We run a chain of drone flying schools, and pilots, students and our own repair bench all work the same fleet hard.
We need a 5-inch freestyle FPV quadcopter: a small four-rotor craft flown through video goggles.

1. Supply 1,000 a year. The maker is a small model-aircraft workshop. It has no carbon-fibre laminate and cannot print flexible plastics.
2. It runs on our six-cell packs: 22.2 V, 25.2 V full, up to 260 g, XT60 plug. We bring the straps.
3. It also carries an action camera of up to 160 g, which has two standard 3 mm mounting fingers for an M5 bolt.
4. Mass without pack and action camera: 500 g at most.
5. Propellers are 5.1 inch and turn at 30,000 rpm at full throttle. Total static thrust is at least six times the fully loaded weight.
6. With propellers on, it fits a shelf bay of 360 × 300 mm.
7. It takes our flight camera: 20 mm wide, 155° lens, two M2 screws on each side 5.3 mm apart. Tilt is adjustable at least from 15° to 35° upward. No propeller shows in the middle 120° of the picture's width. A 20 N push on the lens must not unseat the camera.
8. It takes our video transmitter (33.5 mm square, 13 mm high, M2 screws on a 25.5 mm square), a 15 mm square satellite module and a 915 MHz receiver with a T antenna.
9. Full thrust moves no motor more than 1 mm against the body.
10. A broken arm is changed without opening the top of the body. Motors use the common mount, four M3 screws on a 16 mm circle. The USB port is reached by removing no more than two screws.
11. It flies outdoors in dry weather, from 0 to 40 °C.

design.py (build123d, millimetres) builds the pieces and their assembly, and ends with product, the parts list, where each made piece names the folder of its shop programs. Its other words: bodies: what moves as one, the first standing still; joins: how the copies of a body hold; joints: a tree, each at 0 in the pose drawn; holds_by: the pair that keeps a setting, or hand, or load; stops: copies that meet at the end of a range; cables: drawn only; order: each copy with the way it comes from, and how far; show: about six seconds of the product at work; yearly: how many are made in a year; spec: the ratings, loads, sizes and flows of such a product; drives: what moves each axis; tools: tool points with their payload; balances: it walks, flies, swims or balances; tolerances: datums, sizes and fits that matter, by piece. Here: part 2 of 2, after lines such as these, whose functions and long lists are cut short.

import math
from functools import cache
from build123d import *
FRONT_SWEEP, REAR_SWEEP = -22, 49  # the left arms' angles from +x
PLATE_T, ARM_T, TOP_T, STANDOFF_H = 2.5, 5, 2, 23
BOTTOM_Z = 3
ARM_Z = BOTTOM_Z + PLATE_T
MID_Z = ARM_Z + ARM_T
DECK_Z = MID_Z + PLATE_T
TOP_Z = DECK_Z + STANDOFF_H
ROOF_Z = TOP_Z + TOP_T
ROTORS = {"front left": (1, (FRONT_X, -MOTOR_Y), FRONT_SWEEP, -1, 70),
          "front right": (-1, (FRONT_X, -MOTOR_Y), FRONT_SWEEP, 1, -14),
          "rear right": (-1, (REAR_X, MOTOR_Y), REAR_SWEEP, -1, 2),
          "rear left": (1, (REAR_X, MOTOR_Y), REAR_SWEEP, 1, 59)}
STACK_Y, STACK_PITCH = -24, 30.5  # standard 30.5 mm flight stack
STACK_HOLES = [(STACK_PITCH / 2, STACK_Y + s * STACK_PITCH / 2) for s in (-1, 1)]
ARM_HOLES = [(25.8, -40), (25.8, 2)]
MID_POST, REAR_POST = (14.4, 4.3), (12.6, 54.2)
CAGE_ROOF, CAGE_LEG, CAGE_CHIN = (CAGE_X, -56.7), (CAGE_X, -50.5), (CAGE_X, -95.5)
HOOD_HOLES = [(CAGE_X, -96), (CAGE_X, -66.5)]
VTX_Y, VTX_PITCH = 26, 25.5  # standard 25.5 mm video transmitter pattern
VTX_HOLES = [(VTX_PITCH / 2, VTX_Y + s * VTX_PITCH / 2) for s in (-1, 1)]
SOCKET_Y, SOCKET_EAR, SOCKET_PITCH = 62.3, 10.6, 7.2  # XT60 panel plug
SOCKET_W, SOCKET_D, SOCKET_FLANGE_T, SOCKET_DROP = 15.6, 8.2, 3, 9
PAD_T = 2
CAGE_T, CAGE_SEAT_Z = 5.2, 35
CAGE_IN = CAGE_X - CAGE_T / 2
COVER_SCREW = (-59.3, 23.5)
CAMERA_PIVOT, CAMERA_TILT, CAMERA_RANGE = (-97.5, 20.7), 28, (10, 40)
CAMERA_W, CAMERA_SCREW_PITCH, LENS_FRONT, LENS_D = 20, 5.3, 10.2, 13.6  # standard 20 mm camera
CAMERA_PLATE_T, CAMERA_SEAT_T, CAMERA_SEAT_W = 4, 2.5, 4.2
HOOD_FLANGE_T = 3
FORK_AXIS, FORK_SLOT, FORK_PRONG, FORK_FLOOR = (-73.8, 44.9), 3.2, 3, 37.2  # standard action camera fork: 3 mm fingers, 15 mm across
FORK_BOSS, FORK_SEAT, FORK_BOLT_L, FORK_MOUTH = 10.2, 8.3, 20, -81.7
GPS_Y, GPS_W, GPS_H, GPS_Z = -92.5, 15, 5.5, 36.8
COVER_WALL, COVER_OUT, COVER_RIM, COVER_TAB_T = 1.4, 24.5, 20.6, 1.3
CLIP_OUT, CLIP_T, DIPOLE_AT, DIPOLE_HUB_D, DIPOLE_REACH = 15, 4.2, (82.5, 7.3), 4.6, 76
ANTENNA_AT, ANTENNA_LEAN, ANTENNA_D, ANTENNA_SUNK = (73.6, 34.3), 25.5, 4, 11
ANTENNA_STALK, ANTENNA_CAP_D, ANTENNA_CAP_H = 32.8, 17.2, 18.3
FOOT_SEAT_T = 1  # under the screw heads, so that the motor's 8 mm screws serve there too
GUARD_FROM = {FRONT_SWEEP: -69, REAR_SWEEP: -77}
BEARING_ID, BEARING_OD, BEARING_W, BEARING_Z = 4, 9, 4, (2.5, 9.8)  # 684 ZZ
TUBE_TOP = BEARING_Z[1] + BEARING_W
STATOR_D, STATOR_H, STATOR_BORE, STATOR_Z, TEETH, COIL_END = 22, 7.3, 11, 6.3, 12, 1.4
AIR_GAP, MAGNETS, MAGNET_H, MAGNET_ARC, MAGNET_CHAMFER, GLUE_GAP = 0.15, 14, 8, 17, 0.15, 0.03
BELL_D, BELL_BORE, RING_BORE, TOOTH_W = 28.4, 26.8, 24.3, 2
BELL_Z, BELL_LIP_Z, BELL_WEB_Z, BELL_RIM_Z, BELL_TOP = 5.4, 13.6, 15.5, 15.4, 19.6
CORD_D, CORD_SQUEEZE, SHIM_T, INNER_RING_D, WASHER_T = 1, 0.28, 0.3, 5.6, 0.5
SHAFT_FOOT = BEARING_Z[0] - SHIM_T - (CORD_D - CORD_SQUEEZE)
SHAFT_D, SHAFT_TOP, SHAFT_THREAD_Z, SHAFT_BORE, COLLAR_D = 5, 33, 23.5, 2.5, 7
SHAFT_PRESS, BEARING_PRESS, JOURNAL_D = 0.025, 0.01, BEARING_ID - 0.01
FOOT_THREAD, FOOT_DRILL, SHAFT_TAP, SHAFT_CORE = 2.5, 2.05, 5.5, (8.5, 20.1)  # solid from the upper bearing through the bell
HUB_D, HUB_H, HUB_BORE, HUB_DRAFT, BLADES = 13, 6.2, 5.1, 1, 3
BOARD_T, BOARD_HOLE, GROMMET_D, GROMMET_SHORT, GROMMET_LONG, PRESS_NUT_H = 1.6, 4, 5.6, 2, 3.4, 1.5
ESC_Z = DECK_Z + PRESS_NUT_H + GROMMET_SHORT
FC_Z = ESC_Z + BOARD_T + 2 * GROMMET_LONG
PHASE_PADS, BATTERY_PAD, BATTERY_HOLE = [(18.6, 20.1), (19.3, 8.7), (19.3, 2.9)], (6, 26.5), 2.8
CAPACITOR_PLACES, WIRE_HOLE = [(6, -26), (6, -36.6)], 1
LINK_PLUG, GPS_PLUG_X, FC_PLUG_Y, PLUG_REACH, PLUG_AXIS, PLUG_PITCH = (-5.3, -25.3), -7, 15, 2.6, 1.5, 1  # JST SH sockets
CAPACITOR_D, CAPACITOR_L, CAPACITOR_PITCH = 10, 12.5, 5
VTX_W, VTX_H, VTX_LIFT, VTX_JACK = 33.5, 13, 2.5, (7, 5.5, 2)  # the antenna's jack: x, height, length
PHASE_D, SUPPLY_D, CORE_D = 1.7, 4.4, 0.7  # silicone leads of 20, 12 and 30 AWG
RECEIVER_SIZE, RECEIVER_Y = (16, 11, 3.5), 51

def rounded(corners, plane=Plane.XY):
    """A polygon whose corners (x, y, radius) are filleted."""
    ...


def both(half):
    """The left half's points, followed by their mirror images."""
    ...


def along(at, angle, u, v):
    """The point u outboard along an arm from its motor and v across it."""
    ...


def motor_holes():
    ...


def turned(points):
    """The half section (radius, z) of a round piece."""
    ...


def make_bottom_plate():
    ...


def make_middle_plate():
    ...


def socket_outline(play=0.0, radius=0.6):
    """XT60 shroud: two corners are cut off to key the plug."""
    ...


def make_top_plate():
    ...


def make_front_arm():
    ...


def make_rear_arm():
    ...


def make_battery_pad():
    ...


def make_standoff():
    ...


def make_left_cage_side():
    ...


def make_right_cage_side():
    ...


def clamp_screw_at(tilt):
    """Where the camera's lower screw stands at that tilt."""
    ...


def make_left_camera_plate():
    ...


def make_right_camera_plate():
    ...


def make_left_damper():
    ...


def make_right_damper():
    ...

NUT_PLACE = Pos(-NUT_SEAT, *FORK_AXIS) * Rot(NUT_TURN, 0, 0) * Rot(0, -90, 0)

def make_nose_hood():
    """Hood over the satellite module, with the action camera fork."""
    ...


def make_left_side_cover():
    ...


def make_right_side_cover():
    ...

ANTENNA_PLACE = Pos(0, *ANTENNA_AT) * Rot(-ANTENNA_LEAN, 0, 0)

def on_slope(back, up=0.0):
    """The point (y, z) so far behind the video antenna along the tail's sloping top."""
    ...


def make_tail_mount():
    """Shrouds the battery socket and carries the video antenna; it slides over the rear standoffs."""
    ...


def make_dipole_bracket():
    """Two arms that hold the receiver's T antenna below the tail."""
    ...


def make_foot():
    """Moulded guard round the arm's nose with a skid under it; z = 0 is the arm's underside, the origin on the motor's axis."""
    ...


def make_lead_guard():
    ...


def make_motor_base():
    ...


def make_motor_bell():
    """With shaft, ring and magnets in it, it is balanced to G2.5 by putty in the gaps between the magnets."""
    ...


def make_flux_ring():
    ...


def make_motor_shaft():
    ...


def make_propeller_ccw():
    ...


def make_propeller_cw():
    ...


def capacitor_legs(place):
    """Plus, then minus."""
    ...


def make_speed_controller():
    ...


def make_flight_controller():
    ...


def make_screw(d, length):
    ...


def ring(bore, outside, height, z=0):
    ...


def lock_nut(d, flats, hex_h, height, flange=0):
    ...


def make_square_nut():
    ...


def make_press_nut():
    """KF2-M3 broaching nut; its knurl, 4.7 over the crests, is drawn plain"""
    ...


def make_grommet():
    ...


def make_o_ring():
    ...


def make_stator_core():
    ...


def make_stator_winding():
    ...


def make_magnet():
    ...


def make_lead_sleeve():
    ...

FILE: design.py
def make_camera():
    """The origin is the pivot; the lens looks along -y."""
    front = Plane.XZ.shift_origin((0, 0, -CAMERA_SCREW_PITCH / 2))
    with BuildPart() as part:
        with BuildSketch(front.offset(4)):
            RectangleRounded(CAMERA_W, 18, 2.5)
        extrude(amount=-11)
        with BuildSketch(front.offset(-7)):
            RectangleRounded(16, 12, 2)
        extrude(amount=-4.5)
        with BuildSketch(front.offset(4)):
            Circle(8)
        extrude(amount=2.5)
        with BuildSketch(front.offset(6.5)):
            RectangleRounded(19.4, 19.4, 8)
        extrude(amount=LENS_FRONT - 6.5)
        chamfer(part.faces().sort_by(Axis.Y)[0].edges(), 0.8)
        with BuildSketch(front.offset(LENS_FRONT + 0.8)):
            SlotArc(Edge.make_circle(9.7, start_angle=-110, end_angle=-70), 1.8)  # the lens guard
        extrude(amount=-3.5)
        with BuildSketch(front.offset(LENS_FRONT)):
            Circle(8.6)
            Circle(8.2, mode=Mode.SUBTRACT)
        extrude(amount=-0.3, mode=Mode.SUBTRACT)
        with Locations(front.offset(LENS_FRONT)):
            CounterBoreHole(LENS_D / 2, LENS_D / 2 + 0.7, 0.5, 1.5)
        for side in (1, -1):
            with Locations(Plane((side * CAMERA_W / 2, 0, 0), z_dir=(side, 0, 0)), Plane((side * CAMERA_W / 2, 0, -CAMERA_SCREW_PITCH), z_dir=(side, 0, 0))):
                Hole(1, 4)
    return part.part


def make_lens():
    with BuildPart() as part:
        with BuildSketch(Plane.XY.offset(-CAMERA_SCREW_PITCH / 2)):
            with BuildLine():
                Polyline((0, -LENS_FRONT - 0.4), (0, 1.5 - LENS_FRONT), (LENS_D / 2, 1.5 - LENS_FRONT), (LENS_D / 2, 0.9 - LENS_FRONT))
                TangentArc((0, -LENS_FRONT - 0.4), (LENS_D / 2, 0.9 - LENS_FRONT), tangent=(1, 0))
            make_face()
        revolve(axis=Axis((0, 0, -CAMERA_SCREW_PITCH / 2), (0, 1, 0)))
    return part.part


def make_video_transmitter():
    with BuildPart() as part:
        with BuildSketch():
            RectangleRounded(VTX_W, VTX_W, 1.5)
        extrude(amount=VTX_H)
        chamfer(part.faces().sort_by(Axis.Z)[-1].edges(), 0.5)
        with BuildSketch(Plane.YZ.offset(-VTX_W / 2)):
            with Locations((7.5, 10.3)):
                SlotOverall(8.6, 2.9)  # USB-C
            with Locations((2, 6.3)):
                Rectangle(12, 1)  # card slot
            with Locations(*[(-7 + 2.3 * k, 9.8) for k in range(4)], *[(-8 + 2.3 * k, 3.3) for k in range(9)]):
                SlotOverall(3.6, 0.9, rotation=55)
        extrude(amount=1.5, mode=Mode.SUBTRACT)
        with BuildSketch(Plane.YZ.offset(VTX_W / 2)), Locations((0, 7)), GridLocations(1.9, 1, 14, 1):
            Rectangle(0.9, 5)
        extrude(amount=-1.5, mode=Mode.SUBTRACT)
        with BuildSketch(Plane.XY.offset(VTX_H)):
            RectangleRounded(20, 28, 2)
        extrude(amount=-0.3, mode=Mode.SUBTRACT)
        with BuildSketch(Plane.XZ.offset(-VTX_W / 2)), Locations(VTX_JACK[:2]):
            Circle(1.7)
        extrude(amount=-VTX_JACK[2])
        with Locations(-Plane.XY), GridLocations(VTX_PITCH, VTX_PITCH, 2, 2):
            Hole(1, 4.5)
        with Locations(Plane.XY.offset(VTX_H)), GridLocations(VTX_PITCH, VTX_PITCH, 2, 2):
            Hole(1.4, 0.8)
    return part.part


def make_video_antenna():
    r, cap, top = ANTENNA_D / 2, ANTENNA_CAP_D / 2, ANTENNA_STALK + ANTENNA_CAP_H
    with BuildPart() as part:
        revolve(turned([(0, -ANTENNA_SUNK), (r - 0.2, -ANTENNA_SUNK), (r, 0.6 - ANTENNA_SUNK), (r, ANTENNA_STALK - 6), (3.2, ANTENNA_STALK - 6, 0.4), (3.4, ANTENNA_STALK - 2, 2),
                        (5.5, ANTENNA_STALK, 0), (cap, ANTENNA_STALK, 1.5), (cap - 0.3, top, 1.5), (0, top)]), Axis.Z)
    return part.part


def make_dipole():
    hub, tip = DIPOLE_HUB_D / 2, DIPOLE_REACH
    half = [(0, -tip), (1.6, -tip, 1), (1.6, 13 - tip, 0.5), (0.8, 13.5 - tip), (0.8, -19), (hub, -18, 0.5)]
    with BuildPart() as part:
        revolve(turned(half + [(p[0], -p[1], *p[2:]) for p in reversed(half)]), Axis.Z)
    return part.part


def make_socket():
    """XT60 panel plug; z = 0 is the face of its flange."""
    with BuildPart() as part:
        extrude(rounded(socket_outline(0, 0.9), Plane.XY.offset(-SOCKET_DROP)), SOCKET_DROP + TOP_T + 0.6)
        with BuildSketch():
            SlotCenterToCenter(2 * SOCKET_EAR, 5)
        extrude(amount=-SOCKET_FLANGE_T)
        extrude(rounded(socket_outline(-0.9, 0.4), Plane.XY.offset(-4.5)), 10, mode=Mode.SUBTRACT)
        with GridLocations(2 * SOCKET_EAR, 1, 2, 1):
            Hole(1.25)
        with GridLocations(SOCKET_PITCH, 1, 2, 1):
            Hole(1.75)
    return part.part


def make_socket_pin():
    with BuildPart() as part:
        revolve(turned([(0, -SOCKET_DROP - 3.5), (1.75, -SOCKET_DROP - 3.5), (1.75, TOP_T, 0.6), (0.9, TOP_T), (0.9, -2), (0, -2)]), Axis.Z)
        with Locations((0, 0, TOP_T)):
            Box(0.4, 4, 7, mode=Mode.SUBTRACT)
    return part.part


def make_capacitor():
    """Stands on z = 0, with its legs cropped under the board."""
    r = CAPACITOR_D / 2
    with BuildPart() as part:
        revolve(turned([(0, 0), (r, 0, 0.6), (r, 1.6), (r - 0.4, 2.3), (r, 3), (r, CAPACITOR_L, 0.6), (0, CAPACITOR_L)]), Axis.Z)
        with BuildSketch(), Locations(*capacitor_legs((0, 0))):
            Circle(0.3)
        extrude(amount=-BOARD_T - 0.8)
    return part.part


def make_gps():
    with BuildPart() as part:
        Box(GPS_W, GPS_W, 2.5, align=(Align.CENTER, Align.CENTER, Align.MIN))
        with BuildSketch():
            RectangleRounded(GPS_W - 1, GPS_W - 1, 1.5)
        extrude(amount=GPS_H)
    return part.part


def make_receiver():
    with BuildPart() as part:
        Box(*RECEIVER_SIZE, align=(Align.CENTER, Align.CENTER, Align.MIN))
        fillet(part.edges().filter_by(Axis.X), 1)
    return part.part


# ================================================================ places
def mount(name):
    """A motor's seat on its arm: +x points outboard."""
    side, (x, y), angle, _, _ = ROTORS[name]
    return Pos(side * x, y, MID_Z) * Rot(0, 0, angle if side > 0 else 180 - angle)


def rotor(name):
    side, (x, y), _, _, phase = ROTORS[name]
    return Pos(side * x, y, MID_Z) * Rot(0, 0, phase)


def from_above(places, z):
    return [Pos(x, y, z) for x, y in both(places)]


def from_below(places, z):
    return [Pos(x, y, z) * Rot(180, 0, 0) for x, y in both(places)]


def from_side(side, x, y, z):
    return Pos(side * x, y, z) * Rot(0, 90 * side, 0)


MOUNTS, SPINS = [mount(n) for n in ROTORS], [rotor(n) for n in ROTORS]
CAMERA_PLACE = Pos(0, *CAMERA_PIVOT) * Rot(-CAMERA_TILT, 0, 0)
FLIP = Rot(180, 0, 0)

if __name__ == "__main__":
    front_arm, rear_arm, standoff, foot, guard = make_front_arm(), make_rear_arm(), make_standoff(), make_foot(), make_lead_guard()
    base, bell, flux_ring, shaft = make_motor_base(), make_motor_bell(), make_flux_ring(), make_motor_shaft()
    core, winding, magnet, sleeve = make_stator_core(), make_stator_winding(), make_magnet(), make_lead_sleeve()
    outer_ring, inner_ring, o_ring = ring(5.9, BEARING_OD, BEARING_W), ring(BEARING_ID, INNER_RING_D, BEARING_W), make_o_ring()
    shim, shaft_washer = ring(BEARING_ID + 0.05, INNER_RING_D, SHIM_T), ring(2.7, 6, WASHER_T)
    ccw, cw, prop_nut, stack_nut = make_propeller_ccw(), make_propeller_cw(), lock_nut(5, 8, 4.2, 6.3, 10.8), lock_nut(3, 5.5, 2.4, 4)
    washer, press_nut, grommet, spacer, pin = ring(3.2, 7, WASHER_T), make_press_nut(), make_grommet(), ring(2.2, 4.5, VTX_LIFT), make_socket_pin()
    capacitor, hood_deck = make_capacitor(), CAGE_SEAT_Z + HOOD_FLANGE_T
    assembly = Compound(children=[
        Pos(0, 0, BOTTOM_Z) * make_bottom_plate(),  # Bottom plate-1
        Pos(0, 0, MID_Z) * make_middle_plate(),  # Middle plate-1
        Pos(0, 0, TOP_Z) * make_top_plate(),  # Top plate-1
        *[p * front_arm for p in (Pos(0, 0, ARM_Z), Pos(0, 0, MID_Z) * Rot(0, 180, 0))],  # Front arm
        *[p * rear_arm for p in (Pos(0, 0, ARM_Z), Pos(0, 0, MID_Z) * Rot(0, 180, 0))],  # Rear arm
        Pos(0, 0, ROOF_Z) * make_battery_pad(),  # Battery pad-1
        *[p * standoff for p in from_above([MID_POST, REAR_POST], DECK_Z)],  # Standoff
        *[p * press_nut for p in from_above(STACK_HOLES + ARM_HOLES, DECK_Z)],  # Press nut
        *[p * make_screw(3, 12) for p in from_below(ARM_HOLES, BOTTOM_Z)],  # Arm screw, thread lock
        *[p * make_screw(3, 30) for p in from_below(STACK_HOLES, BOTTOM_Z)],  # Stack screw
        *[p * make_screw(3, 16) for p in from_below([MID_POST, CAGE_LEG], BOTTOM_Z)],  # Post screw, thread lock
        *[p * make_screw(3, 8) for p in from_below([REAR_POST], MID_Z)],  # Tail screw, thread lock
        *[p * make_screw(3, 6) for p in from_below([CAGE_CHIN], BOTTOM_Z)],  # Chin screw, thread lock
        *[p * make_screw(3, 8) for p in from_above([CAGE_ROOF, MID_POST, REAR_POST], ROOF_Z)],  # Top screw, thread lock
        Plane.YZ.offset(CAGE_IN).location * make_left_cage_side(),  # Left cage side-1
        Plane.YZ.offset(-CAGE_IN).location * make_right_cage_side(),  # Right cage side-1
        Plane.YZ.offset(CAGE_IN).location * make_left_damper(),  # Left camera damper-1
        Plane.YZ.offset(-CAGE_IN).location * make_right_damper(),  # Right camera damper-1
        Plane.YZ.offset(CAMERA_W / 2).location * make_left_camera_plate(),  # Left camera plate-1
        Plane.YZ.offset(-CAMERA_W / 2).location * FLIP * make_right_camera_plate(),  # Right camera plate-1
        CAMERA_PLACE * make_camera(),  # Camera-1
        CAMERA_PLACE * make_lens(),  # Camera lens-1
        *[from_side(s, CAMERA_W / 2 + CAMERA_SEAT_T, *p) * make_screw(2, 6) for s in (1, -1) for p in (CAMERA_PIVOT, clamp_screw_at(CAMERA_TILT))],  # Camera screw
        make_nose_hood(),  # Nose hood-1
        *[p * washer for p in from_above(HOOD_HOLES, hood_deck)],  # Hood washer
        *[p * make_screw(3, 8) for p in from_above(HOOD_HOLES, hood_deck + WASHER_T)],  # Hood screw, thread lock
        from_side(1, FORK_SEAT, *FORK_AXIS) * make_screw(5, FORK_BOLT_L),  # Fork bolt-1
        NUT_PLACE * make_square_nut(),  # Fork nut-1
        Pos(0, GPS_Y, GPS_Z) * make_gps(),  # GPS module-1
        make_left_side_cover(),  # Left side cover-1
        make_right_side_cover(),  # Right side cover-1
        *[from_side(s, CAGE_IN + CAGE_T + COVER_TAB_T, *COVER_SCREW) * make_screw(2, 5) for s in (1, -1)],  # Cover screw
        make_tail_mount(),  # Tail mount-1
        make_dipole_bracket(),  # Dipole bracket-1
        ANTENNA_PLACE * make_video_antenna(),  # Video antenna-1
        from_side(1, 0, *DIPOLE_AT) * make_dipole(),  # Receiver antenna-1
        Pos(0, RECEIVER_Y, DECK_Z) * make_receiver(),  # Receiver-1
        Pos(0, VTX_Y, DECK_Z + VTX_LIFT) * make_video_transmitter(),  # Video transmitter-1
        *[p * spacer for p in from_above(VTX_HOLES, DECK_Z)],  # Transmitter spacer
        *[p * make_screw(2, 8) for p in from_below(VTX_HOLES, MID_Z)],  # Transmitter screw
        Pos(0, SOCKET_Y, TOP_Z) * make_socket(),  # Battery socket-1
        *[p * pin for p in from_above([(SOCKET_PITCH / 2, SOCKET_Y)], TOP_Z)],  # Socket contact
        *[p * make_screw(2.5, 5) for p in from_above([(SOCKET_EAR, SOCKET_Y)], ROOF_Z)],  # Socket screw, thread lock
        Pos(0, STACK_Y, ESC_Z) * make_speed_controller(),  # Speed controller-1
        Pos(0, STACK_Y, FC_Z) * make_flight_controller(),  # Flight controller-1
        *[p * grommet for p in from_above(STACK_HOLES, ESC_Z) + from_below(STACK_HOLES, FC_Z + BOARD_T)],  # Grommet
        *[p * stack_nut for p in from_above(STACK_HOLES, FC_Z + BOARD_T + GROMMET_SHORT)],  # Stack nut
        *[Pos(x, STACK_Y + y, ESC_Z + BOARD_T) * capacitor for x, y in CAPACITOR_PLACES],  # Capacitor
        *[m * Pos(0, 0, -ARM_T) * foot for m in MOUNTS],  # Foot
        *[mount(n) * Pos(GUARD_FROM[r[2]], 0, 0) * guard for n, r in ROTORS.items()],  # Lead guard
        *[m * sleeve for m in MOUNTS],  # Lead sleeve
        *[m * Pos(u, v, -ARM_T) * FLIP * make_screw(3, 8) for m in MOUNTS for u, v in motor_holes() if u < 0],  # Motor screw, thread lock
        *[m * Pos(u, v, -ARM_T - FOOT_SEAT_T) * FLIP * make_screw(3, 8) for m in MOUNTS for u, v in motor_holes() if u > 0],  # Foot screw, thread lock
        *[m * base for m in MOUNTS],  # Motor base
        *[m * core for m in MOUNTS],  # Motor stator
        *[m * winding for m in MOUNTS],  # Motor winding
        *[m * Pos(0, 0, z) * outer_ring for m in MOUNTS for z in BEARING_Z],  # Bearing outer ring
        *[m * Pos(0, 0, z) * inner_ring for m in MOUNTS for z in BEARING_Z],  # Bearing inner ring
        *[s * bell for s in SPINS],  # Motor bell
        *[s * flux_ring for s in SPINS],  # Rotor flux ring
        *[s * Rot(0, 0, 360 * k / MAGNETS) * magnet for s in SPINS for k in range(MAGNETS)],  # Rotor magnet
        *[s * shaft for s in SPINS],  # Motor shaft
        *[s * Pos(0, 0, BEARING_Z[0] - SHIM_T) * shim for s in SPINS],  # Preload shim
        *[s * Pos(0, 0, SHAFT_FOOT + (CORD_D - CORD_SQUEEZE) / 2) * o_ring for s in SPINS],  # Preload O-ring
        *[s * Pos(0, 0, SHAFT_FOOT - WASHER_T) * shaft_washer for s in SPINS],  # Shaft washer
        *[s * Pos(0, 0, SHAFT_FOOT - WASHER_T) * FLIP * make_screw(FOOT_THREAD, 5) for s in SPINS],  # Shaft screw, thread lock
        *[rotor(n) * Pos(0, 0, BELL_TOP) * ccw for n, r in ROTORS.items() if r[3] > 0],  # Propeller CCW
        *[rotor(n) * Pos(0, 0, BELL_TOP) * cw for n, r in ROTORS.items() if r[3] < 0],  # Propeller CW
        *[s * Pos(0, 0, BELL_TOP + HUB_H) * prop_nut for s in SPINS],  # Propeller nut
    ])


# ================================================================ the product
def made(folder, material, finish, **more):
    return {"folder": folder, "material": material, "finish": finish, **more}


def thread(male, d, pitch, start, end):
    return {"male": male, "d": d, "pitch": pitch, "from": list(start), "to": list(end)}


def m2_screw(length):
    return {"bought": f"button head socket screw M2x{length} with nylon locking patch", "material": "steel", "finish": "stainless steel",
            "threads": [thread(True, 2, 0.4, (0, 0, 0), (0, 0, -length))]}


def drawing(datums, *features):
    return {"general": "ISO 2768-mK", "datums": datums, "features": list(features)}


def round_seat(d, z, size, **more):
    return {"at": [0, 0, z], "d": d, "size": size, **more}


def copies(name, count, first=1):
    return [f"{name}-{k}" for k in range(first, first + count)]


def of_motor(k, name, count=1):
    return copies(name, count, k * count + 1)


def propeller_of(k):
    return f"Propeller {'CCW' if k % 2 else 'CW'}-{k // 2 + 1}"


def rotor_body(k):
    singles = ["Motor bell", "Rotor flux ring", "Motor shaft", "Preload shim", "Preload O-ring", "Shaft washer", "Shaft screw, thread lock", "Propeller nut"]
    return [*(of_motor(k, n)[0] for n in singles), *of_motor(k, "Rotor magnet", MAGNETS), *of_motor(k, "Bearing inner ring", 2), propeller_of(k)]


def motor_joins(k):
    bell_, ring_, base_ = (of_motor(k, n)[0] for n in ("Motor bell", "Rotor flux ring", "Motor base"))
    return [[f"Motor shaft-{k + 1}", bell_, "press"], [ring_, bell_, "glue"], [f"Motor stator-{k + 1}", base_, "glue"],
            *[[m, ring_, "glue"] for m in of_motor(k, "Rotor magnet", MAGNETS)],
            *[[b, base_, "press"] for b in of_motor(k, "Bearing outer ring", 2)]]


UP, DOWN, LEFT, RIGHT = [0, 0, 1], [0, 0, -1], [1, 0, 0], [-1, 0, 0]


def put(names, way=None, travel=40):
    step = {"put": [names] if isinstance(names, str) else list(names)}
    return {**step, "from": way, "travel": travel} if way else step


def motor_groups(k):
    """The magnets go in with their poles in turn. Each rotor is cured and balanced to G2.5 before it goes into its bearings."""
    one = lambda name: of_motor(k, name)
    lower, upper = zip(of_motor(k, "Bearing outer ring", 2), of_motor(k, "Bearing inner ring", 2))
    return [{"group": f"rotor {k + 1}", "steps": [put(one("Motor bell")), put(one("Motor shaft"), DOWN), put(one("Rotor flux ring"), DOWN),
                                                  put(of_motor(k, "Rotor magnet", MAGNETS), DOWN)]},
            {"group": f"motor {k + 1}", "steps": [put(one("Motor base")), put(lower, DOWN), put(upper, UP), put(one("Motor stator") + one("Motor winding"), UP),
                                                  put(f"@rotor {k + 1}", UP), put(one("Preload shim"), DOWN), put(one("Preload O-ring"), DOWN),
                                                  put(one("Shaft washer"), DOWN), put(one("Shaft screw, thread lock"), DOWN)]}]


def cable(d, finish, corners, first_body="frame", widest=12):
    """A lead that runs from corner to corner and rounds each as widely as there is room, from three diameters to the widest."""
    corners = [Vector(p) for p in corners]
    runs = [q - p for p, q in zip(corners, corners[1:])]
    turns = [0, *(math.tan(math.radians(a.get_angle(b)) / 2) for a, b in zip(runs, runs[1:])), 0]
    room = [0.98 * run.length / (a + b) if a + b else math.inf for run, a, b in zip(runs, turns, turns[1:])]
    through = [(corners[0], runs[0])]
    for k, corner in enumerate(corners[1:-1]):
        radius = min(room[k], room[k + 1], widest * d)
        assert radius >= 3 * d, f"the bend at {corner} has a radius of {radius:.1f}"
        through += [(corner + run.normalized() * way * radius * turns[k + 1], run) for run, way in ((runs[k], -1), (runs[k + 1], 1))]
    through.append((corners[-1], runs[-1]))
    return {"d": d, "finish": finish, "through": [[first_body if k == 0 else "frame", [round(v, 2) for v in p], [round(v, 3) for v in way.normalized()]]
                                                  for k, (p, way) in enumerate(through)]}

def harness(ways, corners):
    """Thin cores side by side along the path of the plug's middle: a colour for each way from -x to +x, and a dot for an empty one."""
    return [cable(CORE_D, CORE[c], [(x + (k - (len(ways) - 1) / 2) * PLUG_PITCH, y, z) for x, y, z in corners], widest=6) for k, c in enumerate(ways) if c != "."]


def phase_lead(name, k):
    """From the winding through sleeve and guard, in an arch 3 mm over the arm's screw, to a pad on top of the speed controller."""
    side, at, angle, _, _ = ROTORS[name]
    end = -1 if angle == FRONT_SWEEP else 1
    lane, level = -end * (k - 1) * 1.8, ESC_TOP + PHASE_D / 2 + 0.05
    foot, crest = {-1: (-69, -73.9), 1: (-78.5, -87)}[end]
    on_arm = [(-7.5, 4.1), (-11.5, 1.5), (-23, 1.5), (-27, 0.9), (foot, 0.9), (crest, level - MID_Z)]
    way_in = {-1: [[], [(20.1, 17.2)], [(21.8, 15), (21.7, 7.3)]], 1: [[], [(20.4, 18.6)], [(22.2, 17.8), (21.7, 7.3)]]}[end][k]
    corners = [(*along(at, angle, u, lane), MID_Z + z) for u, z in on_arm] + [(x, STACK_Y + end * y, level) for x, y in [*way_in, PHASE_PADS[k]]]
    return cable(PHASE_D, "black rubber", [(side * x, y, z) for x, y, z in corners], widest=3.3)


def supply_lead(side, finish):
    """From the socket's solder cup over the video transmitter, and down into its hole in the speed controller."""
    cup, over, pad = TOP_Z - SOCKET_DROP - 2.7, TOP_Z - SUPPLY_D / 2 - 0.4, (BATTERY_PAD[0], STACK_Y + BATTERY_PAD[1])
    corners = [(SOCKET_PITCH / 2, SOCKET_Y - 1, cup), (SOCKET_PITCH / 2, 55.2, cup), (8, 45.2, over), (15, 30, over), (*pad, over), (*pad, ESC_TOP)]
    return cable(SUPPLY_D, finish, [(side * x, y, z) for x, y, z in corners])


def on_camera(y, z):
    return tuple((CAMERA_PLACE * Pos(0, y, z)).position)


CARBON, BLACK_PRINT, STEEL = "#2b2c2f plastic", "#26272a plastic", "stainless steel"
CAMERA_UNIT, STATOR_UNIT = "FPV camera 20 mm, 155 degree lens", "wound outrunner motor stator 2207.3, 12 teeth, 1960 KV, 25.2 V 46 A"
SOCKET_UNIT = "XT60E panel plug, 60 A"
ARM_STOCK = "cut from 5 mm carbon fibre laminate, weave along the arm, 50 GPa; close hole 3.05 H11, slot flanks placed to 0.03"
ARMS = ["Front arm-1", "Front arm-2", "Rear arm-2", "Rear arm-1"]
ESC_TOP, VTX_TOP = ESC_Z + BOARD_T, DECK_Z + VTX_LIFT + VTX_H
FC_FRONT, FC_REAR = (STACK_Y + end * (FC_PLUG_Y + PLUG_REACH) for end in (-1, 1))
UNDER_FC, OVER_FC, LINK_X, LINK_Y = FC_Z - PLUG_AXIS, FC_Z + BOARD_T + PLUG_AXIS, LINK_PLUG[0], STACK_Y + LINK_PLUG[1] - PLUG_REACH
CORE = {"+": "#d8322a plastic", "-": "black rubber", "y": "#d8c22a plastic", "w": "#d9d9d9 plastic"}

product = {
    "name": "5-inch freestyle FPV quadcopter drone, deadcat frame",
    "yearly": 1000,
    "pieces": {
        "Bottom plate": made("bottom_plate", "phenolic laminate", CARBON),
        "Middle plate": made("middle_plate", "phenolic laminate", CARBON),
        "Top plate": made("top_plate", "phenolic laminate", CARBON),
        "Front arm": {"bought": f"front arm {ARM_STOCK}", "material": "carbon fibre laminate", "finish": CARBON, "grams": 13.9},
        "Rear arm": {"bought": f"rear arm {ARM_STOCK}", "material": "carbon fibre laminate", "finish": CARBON, "grams": 15.8},
        "Battery pad": made("battery_pad", "rubber EPDM", "#f4f4f4 plastic"),
        "Standoff": made("standoff", "aluminium 6061-T6", "#1e1f22 anodised"),
        "Left cage side": made("left_cage_side", "aluminium 7075-T6", "#1e1f22 anodised"),
        "Right cage side": made("right_cage_side", "aluminium 7075-T6", "#1e1f22 anodised"),
        "Left camera plate": made("left_camera_plate", "phenolic laminate", CARBON),
        "Right camera plate": made("right_camera_plate", "phenolic laminate", CARBON),
        "Left camera damper": made("left_damper", "silicone", "black rubber"),
        "Right camera damper": made("right_damper", "silicone", "black rubber"),
        "Nose hood": made("nose_hood", "PA12", BLACK_PRINT),
        "Left side cover": made("left_side_cover", "PA12", BLACK_PRINT),
        "Right side cover": made("right_side_cover", "PA12", BLACK_PRINT),
        "Tail mount": made("tail_mount", "PA12", BLACK_PRINT),
        "Dipole bracket": made("dipole_bracket", "PA12", BLACK_PRINT),
        "Foot": made("foot", "TPU", BLACK_PRINT),
        "Lead guard": made("lead_guard", "PC", "#45454a plastic"),
        "Motor base": made("motor_base", "aluminium 7075-T6", "#3c3e42 anodised"),
        "Motor bell": made("motor_bell", "aluminium 7075-T6", "#3c3e42 anodised"),
        "Rotor flux ring": made("flux_ring", "mild steel S235", "zinc steel"),
        "Motor shaft": made("motor_shaft", "stainless steel 420", STEEL,
                            threads=[thread(True, 5, 0.8, (0, 0, SHAFT_TOP), (0, 0, SHAFT_THREAD_Z))]),
        "Propeller CCW": made("propeller_ccw", "PC", "#4f4b48 plastic"),
        "Propeller CW": made("propeller_cw", "PC", "#4f4b48 plastic"),
        "Speed controller": made("speed_controller", "FR4", "black plastic"),
        "Flight controller": made("flight_controller", "FR4", "black plastic"),
        "Motor stator": {"bought": STATOR_UNIT, "material": "electrical steel M270-35A", "finish": "blackened steel", "grams": 9.5},
        "Motor winding": {"bought": STATOR_UNIT, "material": "copper", "finish": "copper", "grams": 5},
        "Rotor magnet": {"bought": "arc magnet N52H 8 x 3.5 x 1, ground to 0.02", "material": "neodymium", "finish": "nickel", "grams": 0.2},
        "Bearing outer ring": {"bought": "BEARING 684"},
        "Bearing inner ring": {"bought": "BEARING 684"},
        "Preload O-ring": {"bought": "ORING 4x1"},
        "Preload shim": {"bought": "bearing shim 4 x 5.6 x 0.3, chosen from 0.2 to 0.6 in steps of 0.05", "material": "steel", "finish": STEEL},
        "Shaft washer": {"bought": "ISO7089 M2.5"},
        "Shaft screw, thread lock": {"bought": "ISO7380 M2.5x5"},
        "Propeller nut": {"bought": "flanged nylon-insert lock nut M5", "material": "steel", "finish": STEEL, "grams": 1.6,
                          "threads": [thread(False, 5, 0.8, (0, 0, 0), (0, 0, 6.3))]},
        "Lead sleeve": {"bought": "adhesive-lined heat-shrink sleeve 6 mm", "material": "rubber", "finish": "black rubber", "grams": 0.1},
        "Motor screw, thread lock": {"bought": "ISO7380 M3x8"},
        "Foot screw, thread lock": {"bought": "ISO7380 M3x8"},
        "Press nut": {"bought": "knurled broaching nut KF2-M3 for laminate", "material": "steel", "finish": "blackened steel",
                      "threads": [thread(False, 3, 0.5, (0, 0, -PRESS_NUT_H), (0, 0, PRESS_NUT_H))]},
        "Arm screw, thread lock": {"bought": "ISO7380 M3x12"},
        "Stack screw": {"bought": "ISO7380 M3x30"},
        "Post screw, thread lock": {"bought": "ISO7380 M3x16"},
        "Tail screw, thread lock": {"bought": "ISO7380 M3x8"},
        "Chin screw, thread lock": {"bought": "ISO7380 M3x6"},
        "Top screw, thread lock": {"bought": "ISO7380 M3x8", "finish": STEEL},
        "Hood screw, thread lock": {"bought": "ISO7380 M3x8", "finish": STEEL},
        "Hood washer": {"bought": "ISO7089 M3", "finish": STEEL},
        "Socket screw, thread lock": {"bought": "ISO7380 M2.5x5", "finish": STEEL},
        "Fork bolt": {"bought": "ISO7380 M5x20", "finish": STEEL},
        "Fork nut": {"bought": "square nut DIN 562 M5", "material": "steel", "finish": STEEL, "threads": [thread(False, 5, 0.8, (0, 0, 0), (0, 0, 2.7))]},
        "Stack nut": {"bought": "ISO10511 M3", "finish": "blackened steel"},
        "Camera screw": m2_screw(6),
        "Cover screw": m2_screw(5),
        "Transmitter screw": m2_screw(8),
        "Transmitter spacer": {"bought": "nylon spacer M2 x 2.5", "material": "PA6", "finish": "black plastic"},
        "Grommet": {"bought": "silicone stack grommet M3 for a 4 mm hole", "material": "silicone", "finish": "black rubber"},
        "Camera": {"bought": CAMERA_UNIT, "material": "aluminium", "finish": "#1b1b1d plastic", "grams": 13,
                   "threads": [thread(False, 2, 0.4, (s * CAMERA_W / 2, 0, z), (s * (CAMERA_W / 2 - 4), 0, z)) for s in (1, -1) for z in (0, -CAMERA_SCREW_PITCH)]},
        "Camera lens": {"bought": CAMERA_UNIT, "material": "glass", "finish": "#10161c plastic", "grams": 1},
        "Video transmitter": {"bought": "5.8 GHz video transmitter 33.5 x 33.5, 9 V 6 W", "material": "aluminium", "finish": "#2e2f33 anodised", "grams": 19,
                              "threads": [thread(False, 2, 0.4, (x, y - VTX_Y, 0), (x, y - VTX_Y, 4.5)) for x, y in both(VTX_HOLES)]},
        "Video antenna": {"bought": "5.8 GHz circular antenna on a coaxial stalk", "material": "ABS", "finish": "#232326 plastic", "grams": 4},
        "Receiver antenna": {"bought": "915 MHz sleeved T dipole", "material": "rubber", "finish": "black rubber", "grams": 3},
        "Receiver": {"bought": "sleeved control receiver, 5 V 0.5 W", "material": "FR4", "finish": "black plastic", "grams": 1.2},
        "GPS module": {"bought": "M10 GPS module 15 x 15 with ceramic patch, 5 V 0.2 W", "material": "ceramic", "finish": "#b9a58c plastic", "grams": 3.5},
        "Battery socket": {"bought": SOCKET_UNIT, "material": "PA6", "finish": "black plastic", "grams": 2.5,
                           "threads": [thread(False, 2.5, 0.45, (s * SOCKET_EAR, 0, 0), (s * SOCKET_EAR, 0, -SOCKET_FLANGE_T)) for s in (1, -1)]},
        "Socket contact": {"bought": SOCKET_UNIT, "material": "brass", "finish": "gold", "grams": 1.1},
        "Capacitor": {"bought": "hybrid polymer capacitor 330 uF 35 V, 10 mOhm, 10 x 12.5", "material": "aluminium", "finish": "#27397a plastic", "grams": 1.5},
    },
    "bodies": {"frame": ["Bottom plate-1"], **{f"{name} rotor": rotor_body(k) for k, name in enumerate(ROTORS)},
               "camera": ["Camera-1", "Camera lens-1", *copies("Camera screw", 4)]},
    # The shaft slides through the inner rings, which the O-ring's preload turns with it; the bearings' balls and shields are left out
    "joins": [*[j for k in range(4) for j in motor_joins(k)],
              *[[nut, "Middle plate-1", "press"] for nut in copies("Press nut", 8)],
              *[[f"Lead guard-{k + 1}", arm_, "glue"] for k, arm_ in enumerate(ARMS)],
              ["Left side cover-1", "Standoff-1", "snap"], ["Right side cover-1", "Standoff-4", "snap"],
              ["Camera lens-1", "Camera-1", "glue"], ["Battery pad-1", "Top plate-1", "glue"], ["GPS module-1", "Nose hood-1", "glue"], ["Receiver-1", "Middle plate-1", "glue"],
              *[[can, "Speed controller-1", "solder"] for can in copies("Capacitor", 2)], ["Fork nut-1", "Nose hood-1", "press"],
              ["Video antenna-1", "Tail mount-1", "press"], ["Receiver antenna-1", "Dipole bracket-1", "press"]],
    "joints": [*[{"name": f"{name} rotor", "type": "hinge", "on": "frame", "moves": f"{name} rotor", "at": list(mount(name).position), "axis": UP} for name in ROTORS],
               {"name": "camera tilt", "type": "hinge", "on": "frame", "moves": "camera", "at": [0, *CAMERA_PIVOT], "axis": RIGHT,
                "range": [t - CAMERA_TILT for t in CAMERA_RANGE], "holds_by": ["Camera screw-2", "Left camera plate-1"]}],
    "stops": [{"joint": "camera tilt", "at": t - CAMERA_TILT, "between": ["Camera screw-2", "Left camera plate-1"]} for t in CAMERA_RANGE],
    # 1960 KV gives 4.9 mN m an ampere: 20 A lasting, 45 A at full throttle, 30,000 rpm under the propeller's load
    "drives": [{"joint": f"{name} rotor", "by": [f"Motor stator-{k + 1}", f"Rotor flux ring-{k + 1}"], "rated": 0.1, "peak": 0.22, "speed": 180000, "brake": False}
               for k, name in enumerate(ROTORS)],
    "tools": [{"on": "Battery pad-1", "at": [0, 11, ROOF_Z + PAD_T], "payload_kg": 0.26}, {"on": "Nose hood-1", "at": [0, *FORK_AXIS], "payload_kg": 0.16}],
    "balances": True,
    # Of the 0.15 air gap the seats' play and run-out take 0.12 at most; the lengths under the preload are held for the shims' range
    "tolerances": {
        "Motor shaft": drawing([[2.4, 0, TUBE_TOP], [JOURNAL_D / 2, 0, TUBE_TOP - 2]],
                               {"at": [JOURNAL_D / 2, 0, TUBE_TOP - 2], "size": "js5"},
                               {"at": [(SHAFT_D + SHAFT_PRESS) / 2, 0, BELL_WEB_Z + 2], "size": "h5", "position": 0.01},
                               {"at": [1.6, 0, SHAFT_FOOT], "place": 0.02}),
        "Motor bell": drawing([[3.9, 1, BELL_TOP], [BELL_BORE / 2, 0, BELL_LIP_Z - 4]],
                              round_seat(SHAFT_D, BELL_WEB_Z + 2, "H6", position=0.02), round_seat(BELL_BORE, BELL_LIP_Z - 4, "H7")),
        "Rotor flux ring": drawing([[RING_BORE / 2 + 0.2, 0, BELL_LIP_Z], [(BELL_BORE - GLUE_GAP) / 2, 0, BELL_LIP_Z - 4]],
                                   round_seat(BELL_BORE - GLUE_GAP, BELL_LIP_Z - 4, "h6"), round_seat(RING_BORE, BELL_LIP_Z - 4, "H7", position=0.02)),
        "Motor base": drawing([[4, 4, 0], [(STATOR_BORE - GLUE_GAP) / 2, 0, STATOR_Z + 3]], round_seat(STATOR_BORE - GLUE_GAP, STATOR_Z + 3, "h6"),
                              *[round_seat(BEARING_OD - BEARING_PRESS, z + 2, "JS6", position=0.02) for z in BEARING_Z],
                              *[{"at": [4.1, 0, z], "place": 0.02} for z in (BEARING_Z[0] + BEARING_W, BEARING_Z[1])])},
    # Rails. VBAT: 6S pack, 22.2 V (25.2 V full), from the XT60 socket by two 12 AWG leads, in braided sleeves under the strap, and three shunts to the bridges. At the rated torque
    #   the bridges run at about half duty, and the pack gives 45 A; socket and board bear 60 A lasting and 180 A in bursts (1.1 W a shunt).
    #   Two polymer capacitors, 20 ceramics and a clamp that holds 33 V bridge it. 9 V 0.7 A and 5 V 0.3 A: converters on the flight controller,
    #   fed by the eight-way lead. 4.5 V: from the 5 V or from USB, through a diode each. 3.3 V: a regulator on each board.
    #   There is no fuse: at 235 A the drivers' comparators cut the bridges.
    # Heat: at the rated torque the speed controller loses about 9 W, a rise of some 40 K in the air that flows through the cage; it needs that air, and its firmware throttles back from 100 C.
    # Motors: each has a six-transistor bridge on the speed controller and three 20 AWG leads; three comparators find the back-EMF's zero
    #   crossings against a star of resistors; braking by the bridge.
    # Video transmitter: 9 V and UART by five cores in a six-way plug; the camera and the antenna hang on it by coaxial leads.
    # GPS and receiver: 4.5 V and UART by four-way leads; the dipole by a coaxial lead. Gyroscopes and barometer are on the flight controller.
    # Stop: the radio's arming switch or a lost link cuts all bridges; pulling the XT60 isolates.
    "cables": [*[phase_lead(name, k) for name in ROTORS for k in range(3)],
               supply_lead(-1, CORE["+"]), supply_lead(1, CORE["-"]),
               *harness("+-wwwwy-", [(LINK_X, LINK_Y, ESC_TOP + PLUG_AXIS), (LINK_X, LINK_Y - 6, ESC_TOP + PLUG_AXIS), (LINK_X, LINK_Y - 6, FC_Z + 0.3),
                                     (LINK_X, LINK_Y + 2, UNDER_FC), (LINK_X, FC_FRONT, UNDER_FC)]),
               *harness("+-yw", [(0, GPS_Y + 4, GPS_Z), (0, GPS_Y + 7, 33.3), (-2, -78, 32), (GPS_PLUG_X, -58, OVER_FC), (GPS_PLUG_X, FC_FRONT, OVER_FC)]),
               *harness("+-yw-.", [(0, FC_REAR, UNDER_FC), (0, FC_REAR + 6, UNDER_FC), (PLUG_PITCH / 2, 4.5, 25), (PLUG_PITCH / 2, VTX_Y - VTX_W / 2, 25)]),
               *harness("wy-+", [(0, FC_REAR, OVER_FC), (0, FC_REAR + 6, OVER_FC), (0, 6, VTX_TOP + 0.7), (0, RECEIVER_Y - 4, VTX_TOP + 0.7),
                                 (0, RECEIVER_Y - 4, DECK_Z + RECEIVER_SIZE[2])]),
               cable(2, "black rubber", [on_camera(11.5, -2.6), on_camera(18, -2.6), (1.5, -72, 17), (-1.5, -60, 33), (-1.5, 7, 33), (-3.6, 16, VTX_TOP + 0.8),
                                         (-3.6, 22, VTX_TOP + 0.8)], "camera"),
               cable(1.2, "black rubber", [(0, *on_slope(0, -ANTENNA_SUNK)), (0, *on_slope(0, -17.6)), (1.5, 58, 18.6),
                                           (VTX_JACK[0], 50, DECK_Z + VTX_LIFT + VTX_JACK[1]), (VTX_JACK[0], VTX_Y + VTX_W / 2 + VTX_JACK[2], DECK_Z + VTX_LIFT + VTX_JACK[1])]),
               cable(1.2, "black rubber", [(0, DIPOLE_AT[0] - 1.9, DIPOLE_AT[1] + 1.3), (-1.4, 67.5, 18), (-1.4, 60, 18), (-1.4, RECEIVER_Y + RECEIVER_SIZE[1] / 2, 15.5)])],
    # Leads are soldered from above before the flight controller goes on; every plug goes in before the roof
    "order": [*[g for k in range(4) for g in motor_groups(k)],
              {"group": "deck", "steps": [put("Middle plate-1"), put(copies("Press nut", 8), UP), put(copies("Transmitter spacer", 4), UP),
                                          put("Video transmitter-1", UP), put(copies("Transmitter screw", 4), DOWN)]},
              {"group": "speed controller", "steps": [put("Speed controller-1"), put(copies("Capacitor", 2), UP), put(copies("Grommet", 4), UP)]},
              {"group": "flight controller", "steps": [put("Flight controller-1"), put(copies("Grommet", 4, 5), DOWN)]},
              {"group": "cage", "steps": [put(["Camera-1", "Camera lens-1"]), put("Left camera plate-1", LEFT), put(copies("Camera screw", 2), LEFT),
                                          put("Right camera plate-1", RIGHT), put(copies("Camera screw", 2, 3), RIGHT),
                                          put("Left camera damper-1", LEFT), put("Right camera damper-1", RIGHT),
                                          put("Left cage side-1", LEFT), put("Right cage side-1", RIGHT)]},
              {"group": "hood", "steps": [put("Nose hood-1"), put("GPS module-1", DOWN), put("Fork nut-1", RIGHT), put("Fork bolt-1", LEFT)]},
              {"group": "tail", "steps": [put("Tail mount-1"), put("Video antenna-1", [round(v, 4) for v in Plane(ANTENNA_PLACE).z_dir])]},
              {"group": "roof", "steps": [put("Top plate-1"), put(["Battery socket-1", *copies("Socket contact", 2)], DOWN), put(copies("Socket screw, thread lock", 2), UP)]},
              put("Bottom plate-1"), *[put(arm_, UP) for arm_ in ARMS], put("@deck", UP),
              put(copies("Arm screw, thread lock", 4) + copies("Stack screw", 4), DOWN), put(copies("Standoff", 4), UP),
              put(["Post screw, thread lock-1", "Post screw, thread lock-4", *copies("Tail screw, thread lock", 2)], DOWN),
              *[put(f"@motor {k + 1}", UP) for k in range(4)], put(copies("Motor screw, thread lock", 8), DOWN), put(copies("Foot", 4), DOWN),
              put(copies("Foot screw, thread lock", 8), DOWN),
              *[put(f"Lead sleeve-{k + 1}", [round(-v, 3) for v in Plane(m).x_dir], 15) for k, m in enumerate(MOUNTS)],
              put("@speed controller", UP), put(copies("Lead guard", 4), UP), put("@flight controller", UP), put(copies("Stack nut", 4), UP),
              put("Receiver-1", UP), put("Dipole bracket-1", UP), put("Receiver antenna-1", LEFT, 100), put("@tail", UP),
              put("@cage", UP), put(["Post screw, thread lock-2", "Post screw, thread lock-3", *copies("Chin screw, thread lock", 2)], DOWN),
              put("@hood", UP), put(copies("Hood washer", 4), UP), put(copies("Hood screw, thread lock", 4), UP),
              put("@roof", UP), put(copies("Top screw, thread lock", 6), UP), put("Battery pad-1", UP),
              put("Left side cover-1", LEFT, 20), put("Right side cover-1", RIGHT, 20), put("Cover screw-1", LEFT, 15), put("Cover screw-2", RIGHT, 15),
              put([propeller_of(k) for k in range(4)], UP), put(copies("Propeller nut", 4), UP)],
    "show": [{"move": {"camera tilt": CAMERA_RANGE[0] - CAMERA_TILT}, "seconds": 0.7}, {"move": {"camera tilt": 7}, "seconds": 0.8},
             {"move": {f"{name} rotor": r[3] * 360 for name, r in ROTORS.items()}, "seconds": 1.5},
             {"move": {f"{name} rotor": r[3] * 3240 for name, r in ROTORS.items()}, "seconds": 3.5, "steady": True}],
    "spec": {"grams": 437, "volts": 22.2, "use": "outdoor", "rpm": 30000},
}
